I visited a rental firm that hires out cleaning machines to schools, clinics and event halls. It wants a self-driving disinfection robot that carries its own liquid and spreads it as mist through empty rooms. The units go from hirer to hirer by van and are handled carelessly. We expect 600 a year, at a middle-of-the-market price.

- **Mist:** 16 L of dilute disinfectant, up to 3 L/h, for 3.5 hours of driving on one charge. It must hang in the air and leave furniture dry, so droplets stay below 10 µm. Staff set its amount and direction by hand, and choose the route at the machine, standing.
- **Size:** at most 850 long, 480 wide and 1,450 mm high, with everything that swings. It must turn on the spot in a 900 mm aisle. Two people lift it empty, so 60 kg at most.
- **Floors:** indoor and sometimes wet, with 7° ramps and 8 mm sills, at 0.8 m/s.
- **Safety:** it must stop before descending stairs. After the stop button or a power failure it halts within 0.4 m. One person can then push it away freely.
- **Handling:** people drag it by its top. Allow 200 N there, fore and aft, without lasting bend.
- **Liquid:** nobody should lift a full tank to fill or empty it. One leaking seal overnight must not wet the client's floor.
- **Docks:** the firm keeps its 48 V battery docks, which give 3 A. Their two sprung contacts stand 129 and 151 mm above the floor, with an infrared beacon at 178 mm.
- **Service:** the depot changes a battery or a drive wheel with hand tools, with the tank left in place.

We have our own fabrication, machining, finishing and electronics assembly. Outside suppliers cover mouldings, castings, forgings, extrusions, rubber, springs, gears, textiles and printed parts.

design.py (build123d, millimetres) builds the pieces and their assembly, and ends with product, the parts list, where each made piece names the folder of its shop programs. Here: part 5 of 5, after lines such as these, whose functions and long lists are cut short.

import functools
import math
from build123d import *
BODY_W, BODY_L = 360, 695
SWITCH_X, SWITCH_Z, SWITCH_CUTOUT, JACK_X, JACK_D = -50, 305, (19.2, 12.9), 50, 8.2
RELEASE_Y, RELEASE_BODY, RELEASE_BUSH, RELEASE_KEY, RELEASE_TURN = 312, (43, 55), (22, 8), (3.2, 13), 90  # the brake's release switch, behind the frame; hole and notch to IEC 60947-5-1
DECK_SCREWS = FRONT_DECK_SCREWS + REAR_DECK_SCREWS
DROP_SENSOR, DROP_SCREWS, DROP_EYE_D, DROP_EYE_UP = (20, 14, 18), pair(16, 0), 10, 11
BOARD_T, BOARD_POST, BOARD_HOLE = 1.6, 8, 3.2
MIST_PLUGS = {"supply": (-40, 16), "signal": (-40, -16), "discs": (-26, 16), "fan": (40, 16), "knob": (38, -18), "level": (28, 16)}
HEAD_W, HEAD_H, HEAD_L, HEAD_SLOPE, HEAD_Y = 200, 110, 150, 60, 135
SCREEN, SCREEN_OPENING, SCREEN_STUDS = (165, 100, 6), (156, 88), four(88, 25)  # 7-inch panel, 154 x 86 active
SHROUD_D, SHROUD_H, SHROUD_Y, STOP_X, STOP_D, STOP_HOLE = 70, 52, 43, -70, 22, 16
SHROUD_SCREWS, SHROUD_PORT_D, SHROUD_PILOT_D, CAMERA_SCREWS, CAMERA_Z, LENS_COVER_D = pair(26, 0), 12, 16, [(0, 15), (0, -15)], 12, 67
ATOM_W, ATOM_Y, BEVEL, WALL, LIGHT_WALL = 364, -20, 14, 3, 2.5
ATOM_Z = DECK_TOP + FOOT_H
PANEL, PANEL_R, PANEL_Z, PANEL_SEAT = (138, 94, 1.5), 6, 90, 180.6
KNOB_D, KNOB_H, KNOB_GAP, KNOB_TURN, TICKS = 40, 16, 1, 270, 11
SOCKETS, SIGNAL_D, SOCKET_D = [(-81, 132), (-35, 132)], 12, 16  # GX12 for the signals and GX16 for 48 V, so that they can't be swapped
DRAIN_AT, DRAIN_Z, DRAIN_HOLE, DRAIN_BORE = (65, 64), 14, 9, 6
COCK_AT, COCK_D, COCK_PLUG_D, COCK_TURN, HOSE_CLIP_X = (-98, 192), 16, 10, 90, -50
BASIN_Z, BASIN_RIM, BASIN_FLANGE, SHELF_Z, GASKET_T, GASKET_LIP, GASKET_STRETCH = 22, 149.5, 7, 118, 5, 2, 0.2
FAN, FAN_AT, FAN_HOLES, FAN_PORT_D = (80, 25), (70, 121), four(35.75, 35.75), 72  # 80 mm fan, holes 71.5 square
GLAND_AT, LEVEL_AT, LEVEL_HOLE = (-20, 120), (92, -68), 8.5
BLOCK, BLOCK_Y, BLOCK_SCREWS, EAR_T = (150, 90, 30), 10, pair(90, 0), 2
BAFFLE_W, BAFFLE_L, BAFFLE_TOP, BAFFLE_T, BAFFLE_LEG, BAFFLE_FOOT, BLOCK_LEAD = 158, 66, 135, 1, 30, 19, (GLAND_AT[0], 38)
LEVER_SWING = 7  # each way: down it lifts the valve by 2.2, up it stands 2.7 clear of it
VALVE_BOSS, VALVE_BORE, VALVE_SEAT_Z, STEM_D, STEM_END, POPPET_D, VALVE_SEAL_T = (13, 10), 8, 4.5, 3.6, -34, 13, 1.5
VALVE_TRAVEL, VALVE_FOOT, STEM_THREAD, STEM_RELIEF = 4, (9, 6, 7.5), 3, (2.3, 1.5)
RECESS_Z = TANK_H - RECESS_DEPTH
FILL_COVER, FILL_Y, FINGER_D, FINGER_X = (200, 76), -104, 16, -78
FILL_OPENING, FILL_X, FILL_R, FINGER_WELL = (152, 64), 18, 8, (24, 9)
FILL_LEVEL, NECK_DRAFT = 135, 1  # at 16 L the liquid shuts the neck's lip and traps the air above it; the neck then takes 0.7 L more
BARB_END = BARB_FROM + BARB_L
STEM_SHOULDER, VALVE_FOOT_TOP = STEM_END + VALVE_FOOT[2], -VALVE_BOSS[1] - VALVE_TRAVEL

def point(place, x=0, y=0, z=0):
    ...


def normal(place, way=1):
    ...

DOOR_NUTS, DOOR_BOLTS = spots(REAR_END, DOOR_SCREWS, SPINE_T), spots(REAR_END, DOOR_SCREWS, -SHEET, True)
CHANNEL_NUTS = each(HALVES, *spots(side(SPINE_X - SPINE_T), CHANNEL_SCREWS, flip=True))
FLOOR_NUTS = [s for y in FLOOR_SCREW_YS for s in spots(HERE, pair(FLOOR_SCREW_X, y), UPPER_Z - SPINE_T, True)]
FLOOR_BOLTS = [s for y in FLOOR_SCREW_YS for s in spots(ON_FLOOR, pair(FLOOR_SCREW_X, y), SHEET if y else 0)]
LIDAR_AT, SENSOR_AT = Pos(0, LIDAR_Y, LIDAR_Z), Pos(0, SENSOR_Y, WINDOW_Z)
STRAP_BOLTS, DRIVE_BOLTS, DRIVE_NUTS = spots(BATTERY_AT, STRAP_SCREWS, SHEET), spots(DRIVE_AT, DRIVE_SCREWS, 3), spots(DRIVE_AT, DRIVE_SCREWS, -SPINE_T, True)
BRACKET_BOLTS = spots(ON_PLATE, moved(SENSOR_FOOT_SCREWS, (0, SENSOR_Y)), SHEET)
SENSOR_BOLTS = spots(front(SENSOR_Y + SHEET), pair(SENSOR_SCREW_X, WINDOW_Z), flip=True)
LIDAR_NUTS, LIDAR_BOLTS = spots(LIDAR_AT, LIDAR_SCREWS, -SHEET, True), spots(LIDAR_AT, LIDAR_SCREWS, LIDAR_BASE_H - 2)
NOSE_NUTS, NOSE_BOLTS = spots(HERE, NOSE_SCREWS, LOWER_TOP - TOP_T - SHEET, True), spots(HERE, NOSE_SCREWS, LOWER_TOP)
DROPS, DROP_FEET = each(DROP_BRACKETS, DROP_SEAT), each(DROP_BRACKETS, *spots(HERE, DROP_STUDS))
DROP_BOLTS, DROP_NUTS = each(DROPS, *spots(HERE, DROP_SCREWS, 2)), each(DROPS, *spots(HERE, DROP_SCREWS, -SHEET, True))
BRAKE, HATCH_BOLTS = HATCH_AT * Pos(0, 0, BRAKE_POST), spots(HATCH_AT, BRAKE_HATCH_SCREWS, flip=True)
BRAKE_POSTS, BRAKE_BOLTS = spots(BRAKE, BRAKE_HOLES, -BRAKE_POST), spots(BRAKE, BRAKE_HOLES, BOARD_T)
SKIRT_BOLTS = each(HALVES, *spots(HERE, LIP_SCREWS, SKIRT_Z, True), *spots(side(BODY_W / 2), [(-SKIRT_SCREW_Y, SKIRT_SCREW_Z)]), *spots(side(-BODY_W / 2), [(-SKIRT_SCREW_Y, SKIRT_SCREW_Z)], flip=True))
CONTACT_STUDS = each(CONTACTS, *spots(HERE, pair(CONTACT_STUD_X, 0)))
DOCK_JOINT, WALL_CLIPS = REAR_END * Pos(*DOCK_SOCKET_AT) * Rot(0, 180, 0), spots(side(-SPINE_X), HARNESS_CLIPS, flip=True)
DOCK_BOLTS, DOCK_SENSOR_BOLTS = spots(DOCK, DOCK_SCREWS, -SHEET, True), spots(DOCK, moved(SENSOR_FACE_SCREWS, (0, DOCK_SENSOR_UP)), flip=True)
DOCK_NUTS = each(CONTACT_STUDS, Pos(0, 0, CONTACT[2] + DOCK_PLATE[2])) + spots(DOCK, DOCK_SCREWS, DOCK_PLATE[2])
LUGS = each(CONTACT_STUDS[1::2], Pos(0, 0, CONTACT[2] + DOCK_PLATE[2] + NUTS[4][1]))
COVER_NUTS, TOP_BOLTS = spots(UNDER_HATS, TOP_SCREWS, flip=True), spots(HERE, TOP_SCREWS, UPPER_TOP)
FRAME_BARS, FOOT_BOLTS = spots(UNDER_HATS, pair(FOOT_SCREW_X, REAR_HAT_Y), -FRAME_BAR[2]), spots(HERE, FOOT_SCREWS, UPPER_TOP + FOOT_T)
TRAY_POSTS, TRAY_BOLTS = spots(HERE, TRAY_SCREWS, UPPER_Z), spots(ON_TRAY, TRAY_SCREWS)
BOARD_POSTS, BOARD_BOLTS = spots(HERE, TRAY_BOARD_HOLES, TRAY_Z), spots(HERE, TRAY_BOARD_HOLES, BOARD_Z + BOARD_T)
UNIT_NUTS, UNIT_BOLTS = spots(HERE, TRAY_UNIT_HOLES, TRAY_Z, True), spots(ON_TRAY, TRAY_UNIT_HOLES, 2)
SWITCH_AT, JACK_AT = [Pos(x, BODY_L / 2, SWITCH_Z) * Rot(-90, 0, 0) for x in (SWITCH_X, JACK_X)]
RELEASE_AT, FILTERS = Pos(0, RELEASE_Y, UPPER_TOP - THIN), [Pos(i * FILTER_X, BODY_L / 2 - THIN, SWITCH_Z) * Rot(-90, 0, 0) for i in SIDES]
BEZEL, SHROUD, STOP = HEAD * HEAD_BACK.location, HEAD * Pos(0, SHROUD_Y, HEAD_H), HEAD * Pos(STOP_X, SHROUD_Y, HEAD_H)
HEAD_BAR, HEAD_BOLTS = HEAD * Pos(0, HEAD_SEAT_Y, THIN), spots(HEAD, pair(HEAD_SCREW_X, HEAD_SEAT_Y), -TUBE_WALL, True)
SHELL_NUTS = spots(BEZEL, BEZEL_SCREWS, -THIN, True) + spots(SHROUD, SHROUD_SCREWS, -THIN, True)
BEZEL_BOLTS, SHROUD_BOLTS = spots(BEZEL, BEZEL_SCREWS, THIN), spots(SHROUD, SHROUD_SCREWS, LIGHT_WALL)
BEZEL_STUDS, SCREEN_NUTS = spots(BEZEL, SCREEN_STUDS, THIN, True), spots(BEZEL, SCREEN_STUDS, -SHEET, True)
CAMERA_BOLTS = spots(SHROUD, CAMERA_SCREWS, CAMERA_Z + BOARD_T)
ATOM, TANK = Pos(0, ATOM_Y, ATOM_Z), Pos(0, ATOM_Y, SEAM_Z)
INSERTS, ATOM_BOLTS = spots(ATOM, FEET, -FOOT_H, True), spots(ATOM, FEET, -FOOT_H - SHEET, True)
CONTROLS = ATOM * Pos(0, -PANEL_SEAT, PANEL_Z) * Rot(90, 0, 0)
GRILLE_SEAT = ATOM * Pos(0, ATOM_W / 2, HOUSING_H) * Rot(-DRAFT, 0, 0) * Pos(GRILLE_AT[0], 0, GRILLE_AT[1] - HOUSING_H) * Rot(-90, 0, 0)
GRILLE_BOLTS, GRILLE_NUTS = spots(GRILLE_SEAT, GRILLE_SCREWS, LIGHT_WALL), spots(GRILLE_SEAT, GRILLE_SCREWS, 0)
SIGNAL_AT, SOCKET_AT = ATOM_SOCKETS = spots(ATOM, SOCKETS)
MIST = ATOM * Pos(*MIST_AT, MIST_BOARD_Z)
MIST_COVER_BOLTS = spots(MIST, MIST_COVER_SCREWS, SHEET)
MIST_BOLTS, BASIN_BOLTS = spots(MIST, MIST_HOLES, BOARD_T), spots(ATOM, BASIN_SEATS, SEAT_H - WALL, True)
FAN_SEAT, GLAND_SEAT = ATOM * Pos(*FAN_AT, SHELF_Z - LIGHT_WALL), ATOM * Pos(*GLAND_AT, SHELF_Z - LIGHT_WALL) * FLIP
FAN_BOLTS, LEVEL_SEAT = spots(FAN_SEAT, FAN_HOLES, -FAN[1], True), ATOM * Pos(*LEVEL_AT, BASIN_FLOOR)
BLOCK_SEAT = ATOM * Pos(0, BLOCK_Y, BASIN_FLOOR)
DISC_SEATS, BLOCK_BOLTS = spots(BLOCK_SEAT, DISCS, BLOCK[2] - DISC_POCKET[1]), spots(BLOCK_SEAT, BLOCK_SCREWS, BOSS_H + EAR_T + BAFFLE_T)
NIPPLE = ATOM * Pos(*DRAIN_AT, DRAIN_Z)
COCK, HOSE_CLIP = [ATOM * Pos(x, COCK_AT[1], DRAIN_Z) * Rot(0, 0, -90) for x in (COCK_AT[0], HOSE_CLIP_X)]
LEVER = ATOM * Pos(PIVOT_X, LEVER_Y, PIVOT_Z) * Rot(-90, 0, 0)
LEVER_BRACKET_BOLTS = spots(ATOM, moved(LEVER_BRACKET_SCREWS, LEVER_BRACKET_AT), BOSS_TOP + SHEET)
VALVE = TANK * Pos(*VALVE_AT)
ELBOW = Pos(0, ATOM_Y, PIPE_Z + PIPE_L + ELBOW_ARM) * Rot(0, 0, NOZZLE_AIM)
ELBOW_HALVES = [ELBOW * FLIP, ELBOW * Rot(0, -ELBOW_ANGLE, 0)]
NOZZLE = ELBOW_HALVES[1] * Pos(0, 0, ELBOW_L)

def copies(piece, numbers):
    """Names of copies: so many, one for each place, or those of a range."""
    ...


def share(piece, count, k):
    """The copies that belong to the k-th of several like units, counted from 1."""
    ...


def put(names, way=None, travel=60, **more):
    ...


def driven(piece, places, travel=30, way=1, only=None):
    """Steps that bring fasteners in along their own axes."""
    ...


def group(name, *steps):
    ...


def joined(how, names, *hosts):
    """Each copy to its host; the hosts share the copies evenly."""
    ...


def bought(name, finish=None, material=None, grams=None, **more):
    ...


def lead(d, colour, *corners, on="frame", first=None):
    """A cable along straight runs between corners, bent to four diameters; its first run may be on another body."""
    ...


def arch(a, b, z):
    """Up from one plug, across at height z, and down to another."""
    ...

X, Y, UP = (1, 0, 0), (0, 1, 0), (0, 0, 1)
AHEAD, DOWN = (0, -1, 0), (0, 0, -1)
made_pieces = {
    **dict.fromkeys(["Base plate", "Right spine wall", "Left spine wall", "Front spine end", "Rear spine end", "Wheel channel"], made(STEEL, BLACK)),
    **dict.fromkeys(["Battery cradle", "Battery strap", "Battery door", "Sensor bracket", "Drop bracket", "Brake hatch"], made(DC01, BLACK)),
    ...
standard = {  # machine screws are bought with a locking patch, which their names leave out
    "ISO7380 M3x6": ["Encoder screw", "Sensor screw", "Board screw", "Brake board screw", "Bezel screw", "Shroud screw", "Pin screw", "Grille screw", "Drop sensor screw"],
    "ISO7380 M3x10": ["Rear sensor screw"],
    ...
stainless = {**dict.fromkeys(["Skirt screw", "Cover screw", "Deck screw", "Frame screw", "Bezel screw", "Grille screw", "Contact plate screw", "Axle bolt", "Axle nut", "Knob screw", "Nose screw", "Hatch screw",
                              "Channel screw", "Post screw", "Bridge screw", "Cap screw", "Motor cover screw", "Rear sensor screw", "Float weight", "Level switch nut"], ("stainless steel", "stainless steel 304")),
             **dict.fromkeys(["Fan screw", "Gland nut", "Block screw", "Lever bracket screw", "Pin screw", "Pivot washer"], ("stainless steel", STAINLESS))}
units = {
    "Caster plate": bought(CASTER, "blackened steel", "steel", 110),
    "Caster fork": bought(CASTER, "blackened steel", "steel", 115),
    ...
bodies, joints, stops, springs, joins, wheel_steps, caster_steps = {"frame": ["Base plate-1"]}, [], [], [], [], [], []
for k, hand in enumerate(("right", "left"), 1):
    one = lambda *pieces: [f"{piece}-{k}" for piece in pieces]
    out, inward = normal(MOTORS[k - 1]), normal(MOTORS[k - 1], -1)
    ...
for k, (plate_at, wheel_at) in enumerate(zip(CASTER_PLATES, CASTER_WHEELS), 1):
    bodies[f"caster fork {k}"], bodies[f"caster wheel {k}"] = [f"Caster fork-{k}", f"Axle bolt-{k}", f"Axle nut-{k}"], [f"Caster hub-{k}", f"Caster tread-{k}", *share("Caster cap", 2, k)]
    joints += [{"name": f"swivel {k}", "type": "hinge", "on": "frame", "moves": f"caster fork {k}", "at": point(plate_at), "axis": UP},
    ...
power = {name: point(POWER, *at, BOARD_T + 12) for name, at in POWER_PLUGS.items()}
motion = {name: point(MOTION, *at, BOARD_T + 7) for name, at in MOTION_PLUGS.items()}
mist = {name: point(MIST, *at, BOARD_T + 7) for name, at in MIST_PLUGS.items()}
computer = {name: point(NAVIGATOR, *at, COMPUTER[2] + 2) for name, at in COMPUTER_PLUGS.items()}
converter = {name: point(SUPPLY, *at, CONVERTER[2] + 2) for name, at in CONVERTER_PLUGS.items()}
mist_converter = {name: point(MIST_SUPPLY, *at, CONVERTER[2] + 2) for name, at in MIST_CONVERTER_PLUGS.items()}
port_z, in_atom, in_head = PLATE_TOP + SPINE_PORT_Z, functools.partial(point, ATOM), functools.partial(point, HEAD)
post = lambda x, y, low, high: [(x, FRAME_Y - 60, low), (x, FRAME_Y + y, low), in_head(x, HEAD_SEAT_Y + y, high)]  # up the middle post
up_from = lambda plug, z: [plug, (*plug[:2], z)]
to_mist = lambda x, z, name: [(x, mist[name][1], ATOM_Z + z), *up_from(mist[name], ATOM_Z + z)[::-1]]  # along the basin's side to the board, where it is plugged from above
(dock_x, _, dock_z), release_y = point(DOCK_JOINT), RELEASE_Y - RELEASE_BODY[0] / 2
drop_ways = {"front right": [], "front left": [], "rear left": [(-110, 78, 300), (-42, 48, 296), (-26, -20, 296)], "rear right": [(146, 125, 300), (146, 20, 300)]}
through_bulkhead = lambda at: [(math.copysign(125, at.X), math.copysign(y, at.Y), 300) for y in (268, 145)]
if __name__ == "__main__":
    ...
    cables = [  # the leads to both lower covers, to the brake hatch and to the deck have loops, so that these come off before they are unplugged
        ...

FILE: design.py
        *[lead(3, "grey", point(sensor, z=DROP_SENSOR[2]), point(sensor, z=DROP_SENSOR[2] + 25), *through_bulkhead(sensor.position), *way, *up_from(motion[f"{corner} drop"], 300)[::-1])
          for sensor, (corner, way) in zip(DROPS, drop_ways.items())],
        lead(4, "black", point(SWITCH_AT, z=-17), (SWITCH_X, 295, SWITCH_Z), (-30, 272, SWITCH_Z), (-30, 150, SWITCH_Z), (*power["switch"][:2], SWITCH_Z), power["switch"]),
        lead(3, "yellow", (16, release_y, SWITCH_Z + 12), (16, 280, SWITCH_Z + 12), (35, 255, SWITCH_Z + 10), (35, 152, 312), *up_from((power["switch"][0] + 4.5, *power["switch"][1:]), 312)[::-1]),
        lead(4, "black", point(JACK_AT, z=-13), (JACK_X, 300, SWITCH_Z), (30, 272, 325), (30, 150, 325), (*power["socket"][:2], 325), power["socket"]),
        lead(4, "red", *arch(power["converter"], converter["in"], 330)),
        lead(3, "grey", *arch(power["sense"], motion["sense"], 312)),
        lead(4, "red", *arch(converter["computer"], computer["supply"], 340)),
        lead(4, "red", *arch(converter["motion"], motion["supply"], 315)),
        lead(3, "grey", *arch(computer["motion"], motion["computer"], 325)),
        lead(6, "black", computer["screen"], (*computer["screen"][:2], 336), (-38, 85, 336), *post(0, 4.5, 324, 45), point(BEZEL, 0, 12, -SCREEN[2] - BOARD_T - 6)),
        lead(4, "black", computer["camera"], (*computer["camera"][:2], 346), (-25, 60, 346), (-8, 120, 310), *post(5, -2.5, 310, 30), in_head(0, SHROUD_Y, 80), point(SHROUD, z=CAMERA_Z)),
        lead(4, "yellow", power["stop"], (*power["stop"][:2], 320), (40, 140, 320), *post(-5, -2.5, 298, 25), in_head(STOP_X, SHROUD_Y, 50), point(STOP, z=-34)),
        lead(5, "red", *arch(power["mist"], mist_converter["in"], 320)),
        lead(5, "red", point(SOCKET_AT, z=-36), (*point(SOCKET_AT)[:2], 276), *arch((-35, 56, 276), mist_converter["out"], 318)),
        lead(4, "grey", point(SIGNAL_AT, z=-36), (*point(SIGNAL_AT)[:2], 276), (-125, 105, 276), (-125, 62, 290), (-52, 60, 312), (-30, 25, 312), (-15, -45, 305), (*motion["mist"][:2], 305), motion["mist"]),

        lead(4, "red", *up_from(point(SOCKET_AT, z=12), ATOM_Z + 38), in_atom(-70, 100, 38), in_atom(-152, 100, 38), *to_mist(-152, 38, "supply")),
        lead(3, "grey", *up_from(point(SIGNAL_AT, z=12), ATOM_Z + 38), in_atom(-162, SOCKETS[0][1], 38), *to_mist(-162, 38, "signal")),
        lead(4.5, "black", *arch(point(BLOCK_SEAT, *BLOCK_LEAD, BLOCK[2] + 6), in_atom(*GLAND_AT, 65), ATOM_Z + 144)[:-1], in_atom(*GLAND_AT, 49), in_atom(-152, GLAND_AT[1], 49), *to_mist(-152, 49, "discs")),
        *[lead(1.5, colour, point(FAN_SEAT, FAN[0] / 2, 0, z - FAN[1] / 2), in_atom(152 + z, FAN_AT[1], SHELF_Z - LIGHT_WALL - FAN[1] / 2 + z), in_atom(152 + z, FAN_AT[1], 38 - z),
               (152 + z, mist["fan"][1], ATOM_Z + 38 - z), *up_from((mist["fan"][0] + z, *mist["fan"][1:]), ATOM_Z + 38 - z)[::-1]) for colour, z in (("red", -1.25), ("black", 1.25))],
        lead(3, "grey", point(CONTROLS, 0, -14, -3.5), in_atom(0, 6 - PANEL_SEAT, 40), *up_from(point(MIST, *MIST_PLUGS["knob"], BOARD_T), ATOM_Z + 40)[::-1]),
        lead(2, "yellow", point(LEVEL_SEAT, z=-12), in_atom(*LEVEL_AT, 4.5), (LEVEL_AT[0], mist["level"][1] + 6, ATOM_Z + 4.5), (LEVEL_AT[0], mist["level"][1] + 6, ATOM_Z + 48),
             *up_from(mist["level"], ATOM_Z + 48)[::-1]),
    ]

    product = {
        "name": "Atomizing disinfection robot",
        "yearly": 600,
        "pieces": {**{name: {"folder": name.lower().replace(" ", "_"), **words} for name, words in made_pieces.items()},
                   **{name: bought(size, *stainless.get(name, ())) for size, names in standard.items() for name in names}, **units},
        "bodies": {**bodies, "lidar head": ["Lidar head-1"], "fan rotor": ["Fan rotor-1"], "knob": ["Knob-1", "Knob screw-1", "Potentiometer shaft-1"], "nozzle": [*copies("Elbow half", 2), *copies("Socket ring", 2), "Nozzle cap-1"],
                   "float": ["Float lever-1", "Float weight-1", "Float lid-1"], "poppet": ["Poppet-1", "Valve seal-1", "Valve foot-1"], "fill cover": ["Fill cover-1", "Fill plug-1"],
                   "cock handle": ["Cock handle-1"], "release knob": ["Release knob-1"]},
        "joins": [
            *joins,
            *joined("weld", ["Right spine wall-1", "Left spine wall-1", "Front spine end-1", "Rear spine end-1"], "Base plate-1"),  # MIG, stitched
            *[[end, wall, "weld"] for end in ("Front spine end-1", "Rear spine end-1") for wall in ("Right spine wall-1", "Left spine wall-1")],
            *joined("weld", [*copies("Frame bar", 2), "Head bar-1"], "Rear bulkhead-1", "Rear bulkhead-1", "Head shell-1"),  # MIG
            *joined("weld", ["Front skirt-1", "Lidar hanger-1", "Rear skirt-1"], "Front top-1", "Front top-1", "Rear top-1"),  # TIG, dressed
            *joined("weld", ["Front bulkhead-1", "Rear bulkhead-1"], "Upper floor-1"),  # spot
            *joined("weld", copies("Frame leg", 3), "Frame foot-1"), ["Frame leg-2", "Crossbar-1", "weld"],  # MIG, ground flush
            *joined("weld", copies("Frame corner", 2), "Crossbar-1"), *joined("weld", copies("Frame corner", 2), "Frame leg-1", "Frame leg-3"),
            *joined("weld", copies("Head cheek", 2), "Head shell-1"),  # TIG, dressed
            ["Hatch rim-1", "Upper cover-1", "weld"],  # TIG
            ["Tank floor-1", "Tank shell-1", "glue"],  # gap-filling methacrylate
            ["Float lid-1", "Float lever-1", "weld"], ["Elbow half-2", "Elbow half-1", "weld"], ["Drain nipple-1", "Basin-1", "weld"],  # hot plate
            # Nuts, studs and standoffs are self-clinching, and the inserts are heat-set: their knurls and undercuts are left out
            *joined("press", copies("Door nut", 4) + copies("Drive nut", 4), "Rear spine end-1", "Right spine wall-1"),
            *joined("press", copies("Channel nut", 8), "Right spine wall-1", "Left spine wall-1"),
            *joined("press", copies("Floor nut", 8), *["Right spine wall-1", "Left spine wall-1"] * 4),
            *joined("press", copies("Lidar nut", 4), "Lidar hanger-1"),
            *joined("press", copies("Brake board standoff", BRAKE_POSTS), "Brake hatch-1"),
            *joined("press", copies("Nose nut", 2), "Sensor bracket-1"),
            *joined("press", copies("Drop sensor nut", DROP_NUTS), *copies("Drop bracket", DROPS)),
            *joined("press", copies("Drop bracket stud", DROP_FEET), "Upper floor-1"),
            *joined("press", copies("Contact stud", 4), *copies("Dock contact", 2)),
            *joined("press", copies("Cover nut", 2) + copies("Deck standoff", 3), "Front bulkhead-1"),
            *joined("press", copies("Deck standoff", range(4, 6)), "Rear bulkhead-1"),
            *joined("press", copies("Tray standoff", 4), "Upper floor-1"),
            *joined("press", copies("Board standoff", BOARD_POSTS) + copies("Tray nut", UNIT_NUTS), "Board tray-1"),
            *joined("press", copies("Shell nut", 6), "Head shell-1"),
            *joined("press", copies("Screen stud", 4), "Bezel-1"),
            *joined("press", copies("Foot insert", 4) + copies("Grille nut", 4), "Housing-1"),
            *joined("press", ["Frame bush-1", "Head bush-1"], "Rear bulkhead-1", "Head bar-1"),
            *joined("press", ["Valve seal-1", "Basin gasket-1"], "Poppet-1", "Basin-1"),  # stretched on
            ["Drain hose-1", "Drain nipple-1", "press"], ["Drain cock-1", "Drain hose-1", "press"], *joined("crimp", copies("Hose clamp", 2), "Drain hose-1"), ["Hose clip-1", "Drain hose-1", "clamp"],
            ["Strainer-1", "Tank floor-1", "press"], ["Shroud plug-1", "Camera shroud-1", "glue"],
            *joined("press", ["Nozzle cap-1", "Mist pipe-1"], "Socket ring-2", "Socket ring-3"),
            *joined("snap", ["Spine grommet-1", *copies("Side grommet", 2), "Floor grommet-1"], "Front spine end-1", "Right spine wall-1", "Left spine wall-1", "Upper floor-1"),
            *joined("snap", ["Dock socket-1", "Dock plug-1", "Power switch-1"], "Rear spine end-1", "Dock socket-1", "Upper cover-1"),
            *joined("snap", copies("Harness clip", WALL_CLIPS), "Left spine wall-1"),
            *joined("glue", copies("Filter mat", FILTERS), "Upper cover-1"), ["Hose clip-1", "Deck-1", "glue"],
            *joined("glue", ["Front window-1", "Lens cover-1", "Control panel-1"], "Front skirt-1", "Camera shroud-1", "Housing-1"),  # by tape that peels off for service
            *joined("glue", ["Display board-1", "Door pad-1", *copies("Plug gasket", 2)], "Screen-1", "Battery door-1", "Deck-1", "Deck-1"),
            *joined("press", copies("Standoff seal", DECK_SCREWS), "Upper cover-1"),
            ["Fill plug-1", "Fill cover-1", "glue"],  # primed, and bonded in a jig by transfer tape over its whole roof
            *joined("press", copies("Socket ring", 3), *copies("Elbow half", 2), "Collar-1"),  # sprung into their grooves
            *joined("glue", ["Level window-1", "Top panel-1", "Collar-1", "Collar-1", "Breather-1"], "Tank shell-1", "Tank shell-1", "Tank floor-1", "Top panel-1", "Tank floor-1"),  # solvent cement, airtight
            ["Tank shell-1", "Housing-1", "rests"],
        ],
        "joints": [
            *joints,
            {"name": "lidar", "type": "hinge", "on": "frame", "moves": "lidar head", "at": point(LIDAR_AT), "axis": UP},
            {"name": "fan", "type": "hinge", "on": "frame", "moves": "fan rotor", "at": point(FAN_SEAT), "axis": UP},
            {"name": "knob", "type": "hinge", "on": "frame", "moves": "knob", "at": point(CONTROLS), "axis": Y, "range": [-KNOB_TURN / 2, KNOB_TURN / 2], "holds_by": ["Potentiometer shaft-1", "Potentiometer-1"]},
            {"name": "nozzle", "type": "hinge", "on": "frame", "moves": "nozzle", "at": point(ELBOW), "axis": UP, "holds_by": ["Socket ring-1", "Mist pipe-1"],
             "lifts_off": True},  # it pulls off the pipe; its O-ring keeps it on more than its weight does
            {"name": "float", "type": "hinge", "on": "frame", "moves": "float", "at": point(LEVER), "axis": Y, "range": [-LEVER_SWING, LEVER_SWING], "holds_by": "load"},
            {"name": "valve", "type": "slide", "on": "frame", "moves": "poppet", "at": point(VALVE), "axis": UP, "range": [0, VALVE_TRAVEL]},
            {"name": "drain cock", "type": "hinge", "on": "frame", "moves": "cock handle", "at": point(COCK), "axis": UP, "range": [0, COCK_TURN], "holds_by": ["Cock handle-1", "Drain cock-1"]},
            {"name": "brake release", "type": "hinge", "on": "frame", "moves": "release knob", "at": point(RELEASE_AT), "axis": UP, "range": [0, RELEASE_TURN], "holds_by": ["Release knob-1", "Release switch-1"]},
            {"name": "fill cover", "type": "slide", "on": "frame", "moves": "fill cover", "at": point(TANK, 0, FILL_Y, RECESS_Z), "axis": UP, "range": [0, 60], "loose": True},
        ],
        "stops": [*stops, *[{"joint": "float", "at": at, "between": ["Float lever-1", "Lever stop-1"]} for at in (-LEVER_SWING, LEVER_SWING)],
                  {"joint": "valve", "at": 0, "between": ["Valve seal-1", "Tank floor-1"]}, {"joint": "valve", "at": VALVE_TRAVEL, "between": ["Valve foot-1", "Tank floor-1"]}],
        "followers": [{"joint": "valve", "between": ["Valve foot-1", "Float lever-1"], "toward": -1}],
        "springs": [*springs, {"copy": "Valve spring-1", "from": ["frame", point(VALVE, z=-VALVE_BOSS[1])], "to": ["poppet", point(VALVE, z=STEM_SHOULDER)]}],
        "drives": [*[{"joint": f"{hand} wheel", "by": [f"Stator-{k}", f"Magnet ring-{k}"], "rated": 6, "peak": 18, "speed": 960} for k, hand in enumerate(("right", "left"), 1)],
                   {"joint": "lidar", "by": ["Lidar base-1", "Lidar head-1"], "rated": 0.005, "peak": 0.01, "speed": 3600},
                   {"joint": "fan", "by": ["Fan frame-1", "Fan rotor-1"], "rated": 0.004, "peak": 0.008, "speed": 18000}],
        "tools": [{"on": "Tank floor-1", "at": point(TANK, z=65), "payload_kg": 19.2}],  # 16 L in the tank, 0.7 in its neck and 2.5 in the basin
        "rolls": {"along": AHEAD, "wheels": [["right wheel", "Tyre-1"], ["left wheel", "Tyre-2"], *[[f"caster {k}", f"Caster tread-{k}"] for k in range(1, 5)]]},
        "cables": cables,
        "order": [
            put("Base plate-1"), put("Right spine wall-1", UP), put("Left spine wall-1", UP), put(["Front spine end-1", "Rear spine end-1"], UP, 170),
            *driven("Channel nut", CHANNEL_NUTS), *driven("Floor nut", FLOOR_NUTS), *driven("Door nut", DOOR_NUTS), *driven("Drive nut", DRIVE_NUTS),
            put("Spine grommet-1", AHEAD, 30), put("Side grommet-1", X, 30), put("Side grommet-2", (-1, 0, 0), 30),
            *driven("Harness clip", WALL_CLIPS), put("Dock socket-1", Y, 30), put("Dock plug-1", Y, 30),
            *caster_steps, *wheel_steps,
            put("Battery cradle-1", UP, 170), put(copies("Battery strap", 2), UP, 170), *driven("Strap screw", STRAP_BOLTS, 170),
            put("Battery-1", Y, 300), group("battery door", put("Battery door-1"), put("Door pad-1", AHEAD)), put("@battery door", Y), *driven("Door screw", DOOR_BOLTS),
            put("Servo drive-1", path=[[0, 0, 10], [30, 0, 0], [0, 0, 150]]), *driven("Drive screw", DRIVE_BOLTS),
            group("brake hatch", put("Brake hatch-1"), *driven("Brake board standoff", BRAKE_POSTS, way=-1), put("Brake board-1", UP), *driven("Brake board screw", BRAKE_BOLTS)),
            put("@brake hatch", DOWN), *driven("Hatch screw", HATCH_BOLTS),
            group("docking sensor", put("Sensor bracket-1"), *driven("Nose nut", NOSE_NUTS), put("Docking sensor-1", AHEAD), *driven("Sensor screw", SENSOR_BOLTS)),
            put("@docking sensor", UP), *driven("Bracket screw", BRACKET_BOLTS, 60),
            group("lidar hanger", put("Lidar hanger-1"), *driven("Lidar nut", LIDAR_NUTS)),
            group("front cover", put("Front skirt-1"), put("Front top-1", UP), put("@lidar hanger", DOWN), put("Front window-1", Y),
                  put(["Lidar base-1", "Lidar head-1"], UP), *driven("Lidar screw", LIDAR_BOLTS, 70)),
            group("contacts", put(copies("Dock contact", 2)), *driven("Contact stud", CONTACT_STUDS, way=-1), put("Contact plate-1", AHEAD), *driven("Contact nut", DOCK_NUTS[:4]),
                  *driven("Contact lug", LUGS), *driven("Lug nut", LUGS), put("Docking sensor-2", AHEAD), *driven("Rear sensor screw", DOCK_SENSOR_BOLTS)),
            group("rear cover", put("Rear skirt-1"), put("Rear top-1", UP), put("@contacts", AHEAD), *driven("Contact plate screw", DOCK_BOLTS), put(copies("Contact nut", range(5, 9)), AHEAD, 30)),
            put("@front cover", AHEAD, 360), put("@rear cover", Y, 360), *driven("Skirt screw", SKIRT_BOLTS), *driven("Nose screw", NOSE_BOLTS),
            group("front bulkhead", put("Front bulkhead-1"), *driven("Cover nut", COVER_NUTS), put(copies("Deck standoff", 3), DOWN)),
            group("rear bulkhead", put("Rear bulkhead-1"), put(copies("Deck standoff", range(4, 6)), DOWN), put(copies("Frame bar", 2), DOWN, 100)),
            group("upper floor", put("Upper floor-1"), *driven("Tray standoff", TRAY_POSTS, way=-1), *driven("Drop bracket stud", DROP_FEET, way=-1), put("@front bulkhead", UP), put("@rear bulkhead", UP),
                  put("Floor grommet-1", UP, 30), put("Frame bush-1", path=[[0, 0, -45], [0, 100, 0]])),
            put("@upper floor", UP), *driven("Floor screw", FLOOR_BOLTS, 130),
            *[step for k in range(1, len(DROPS) + 1) for step in (
                group(f"drop sensor {k}", put(f"Drop bracket-{k}"), *driven("Drop sensor nut", DROP_NUTS, only=share("Drop sensor nut", 2, k)),
                      put(f"Drop sensor-{k}", normal(DROPS[k - 1]), 30), *driven("Drop sensor screw", DROP_BOLTS, only=share("Drop sensor screw", 2, k))),
                put(f"@drop sensor {k}", UP, 110))],
            *driven("Drop bracket nut", DROP_FEET, 110),
            group("board tray", put("Board tray-1"), *driven("Board standoff", BOARD_POSTS, way=-1), *driven("Tray nut", UNIT_NUTS),
                  put(["Power board-1", "Motion board-1", "Computer-1", "Converter-1", "Mist converter-1"], UP), *driven("Board screw", BOARD_BOLTS), *driven("Unit screw", UNIT_BOLTS, 60)),
            put("@board tray", UP, 130), *driven("Tray screw", TRAY_BOLTS, 130),
            group("upper cover", put("Upper cover-1"), put("Hatch rim-1", UP), put(["Power switch-1", "Charging socket-1"], Y, 30), put("Charging socket nut-1", AHEAD, 30),
                  put(["Release switch-1", "Release knob-1"], DOWN, 130), put("Release switch nut-1", UP, 40), put(copies("Filter mat", FILTERS), AHEAD, 30)),
            put("@upper cover", UP, 130), *driven("Cover screw", TOP_BOLTS), put(copies("Standoff seal", DECK_SCREWS), UP, 30),
            group("float", put("Float lever-1"), put("Float weight-1", Y), put("Float lid-1", Y)),
            group("lever bracket", put("Lever bracket-1"), put(["Lever pivot-1", "Lever stop-1"], Y, 30), put(copies("Pin screw", 2), AHEAD, 30),
                  put("@float", Y, 30), put("Pivot washer-1", Y, 30), put("Pin screw-3", Y, 30)),
            group("basin", put("Basin-1"), put("Drain nipple-1", DOWN, 30), put(["Fan frame-1", "Fan rotor-1"], path=[[0, 0, -40], [0, 110, 0]]), *driven("Fan screw", FAN_BOLTS, 60),
                  put("Gland-1", DOWN, 110), put("Gland nut-1", UP), put("Level switch seal-1", UP, 140), put("Level switch-1", UP, 150), put("Level switch nut-1", DOWN),
                  put("@lever bracket", UP, 140), *driven("Lever bracket screw", LEVER_BRACKET_BOLTS, 140),
                  put(["Transducer block-1", *copies("Disc seal", 6), *copies("Disc", 6), *copies("Disc ring", 6)], UP, 140), put("Baffle-1", UP, 130), *driven("Block screw", BLOCK_BOLTS, 140),
                  put("Basin gasket-1", UP)),
            group("controls", put("Control panel-1"), put(["Potentiometer-1", "Potentiometer shaft-1"], Y), put("Potentiometer nut-1", AHEAD), put("Knob-1", AHEAD), put("Knob screw-1", DOWN, 30)),
            group("deck", put("Deck-1"), put(copies("Plug gasket", 2), UP), put("Hose clip-1", UP, 30)),
            group("atomizer", put("Housing-1"), *driven("Foot insert", INSERTS), put("@controls", AHEAD), *driven("Grille nut", GRILLE_NUTS),
                  put(["Atomizer socket-1", "Signal socket-1"], DOWN), put(["Socket nut-1", "Signal socket nut-1"], UP, 160), put("Mist board-1", UP, 160), *driven("Mist board screw", MIST_BOLTS, 160),
                  put("@basin", UP, 160), *driven("Basin screw", BASIN_BOLTS), put("Mist cover-1", UP, 160), *driven("Mist cover screw", MIST_COVER_BOLTS, 160),
                  put("Drain hose-1", in_place="threaded"), put(copies("Hose clamp", 2), along="Drain hose-1"),  # the inner clamp is pinched through the grille's opening
                  put(["Drain cock-1", "Cock handle-1"], (-1, 0, 0), 30), put("Grille-1", Y), *driven("Grille screw", GRILLE_BOLTS),
                  put("@deck", DOWN), *driven("Housing screw", ATOM_BOLTS, 40), put(["Atomizer plug-1", "Signal plug-1"], DOWN)),
            put("@atomizer", UP), put(copies("Deck screw", 3), UP, 30), put(copies("Deck screw", range(4, 6)), UP, 180),
            group("frame", put("Frame foot-1"), put(copies("Frame leg", 3), UP), put("Crossbar-1", UP), put(copies("Frame corner", 2), UP)),
            group("screen", put("Bezel-1"), *driven("Screen stud", BEZEL_STUDS, way=-1), put(["Screen-1", "Display board-1"], normal(BEZEL, -1)), *driven("Screen nut", SCREEN_NUTS)),
            group("head", put("Head shell-1"), *[put(name, path=[[5 * v for v in normal(at)], [math.copysign(HEAD_W / 2, at.position.X), 0, 0]])
                                                 for name, at in zip(copies("Shell nut", 6), SHELL_NUTS)],
                  put("Head bar-1", X, HEAD_W + 10), put("Head cheek-1", X), put("Head cheek-2", (-1, 0, 0)),
                  put("Camera shroud-1", UP), *driven("Shroud screw", SHROUD_BOLTS, 70), put("Shroud plug-1", AHEAD, 30), put("Camera-1", UP), *driven("Camera screw", CAMERA_BOLTS, 60), put("Lens cover-1", UP),
                  put(["Stop switch-1", "Stop mushroom-1"], UP), put("Stop nut-1", path=[[0, 0, -40], [0, 150, 0]])),
            put("@frame", path=[[0, 0, 28], [0, 200, 0]]), *driven("Frame screw", FOOT_BOLTS), put("@head", UP), *driven("Head screw", HEAD_BOLTS, 60), put("Head bush-1", path=[[0, 0, 60], [0, 150, 0]]),
            put("@screen", normal(BEZEL)), *driven("Bezel screw", BEZEL_BOLTS),
            group("poppet", put("Poppet-1"), put("Valve seal-1", DOWN)),
            group("tank floor", put("Tank floor-1"), put("@poppet", UP), put("Valve spring-1", DOWN), put("Valve foot-1", DOWN), put(["Strainer-1", "Breather-1"], UP)),
            group("tank", put("Tank shell-1"), put("Level window-1", Y, 30), put("@tank floor", DOWN, 230), put("Top panel-1", UP), put("Collar-1", UP), put("Socket ring-3", UP)),
            put("@tank", path=[[0, 0, 60], [0, -400, 0]]), group("fill cover", put("Fill cover-1"), put("Fill plug-1", DOWN)), put("@fill cover", UP), put("Mist pipe-1", UP),
            group("nozzle", put("Elbow half-1"), put("Elbow half-2", normal(NOZZLE)), *driven("Socket ring", ELBOW_HALVES), put("Nozzle cap-1", normal(NOZZLE))), put("@nozzle", UP),
        ],
        "show": [
            {"move": {"knob": 120, "nozzle": 80, "lidar": 720, "fan": 1440, "float": LEVER_SWING}, "seconds": 1.2},
            {"move": {"roll": 500, "lidar": 2160, "fan": 4320}, "seconds": 2, "steady": True},
            {"move": {"nozzle": -60, "lidar": 2880, "fan": 5760, "float": 0}, "seconds": 1},
            {"move": {"roll": 0, "nozzle": 0, "knob": 0, "lidar": 4320, "fan": 8640}, "seconds": 2},
        ],
        "carries": [{"on": ["Tank floor-1"], "newtons": 250}],  # the head of a brim-full neck on the whole floor
        "spec": {
            "size": [BODY_W, BODY_L, 1290],  # of the body; the casters sweep 415 across
            "grams": 48000,
            "volts": 48, "watts": 212, "run_hours": 3.5,  # driving, at the full 3 L/h
            "flows": [{"of": "water", "bar": 0.02, "in": point(TANK, FILL_X, FILL_Y, FILL_LEVEL + 10), "out": point(VALVE, -3, 0, -VALVE_BOSS[1] + 1), "open": {"valve": VALVE_TRAVEL}, "shut": {"valve": 0}, "bore": 1.5},
                      {"of": "water", "bar": 0.01, "in": point(NIPPLE, z=BASIN_Z - DRAIN_Z), "out": point(COCK, y=1 - BARB_END), "open": {"drain cock": COCK_TURN}, "shut": {"drain cock": 0}, "bore": 5},
                      {"of": "air", "bar": 0.001, "in": point(GRILLE_SEAT, z=-8), "out": point(NOZZLE), "bore": 20}],
        },
    }
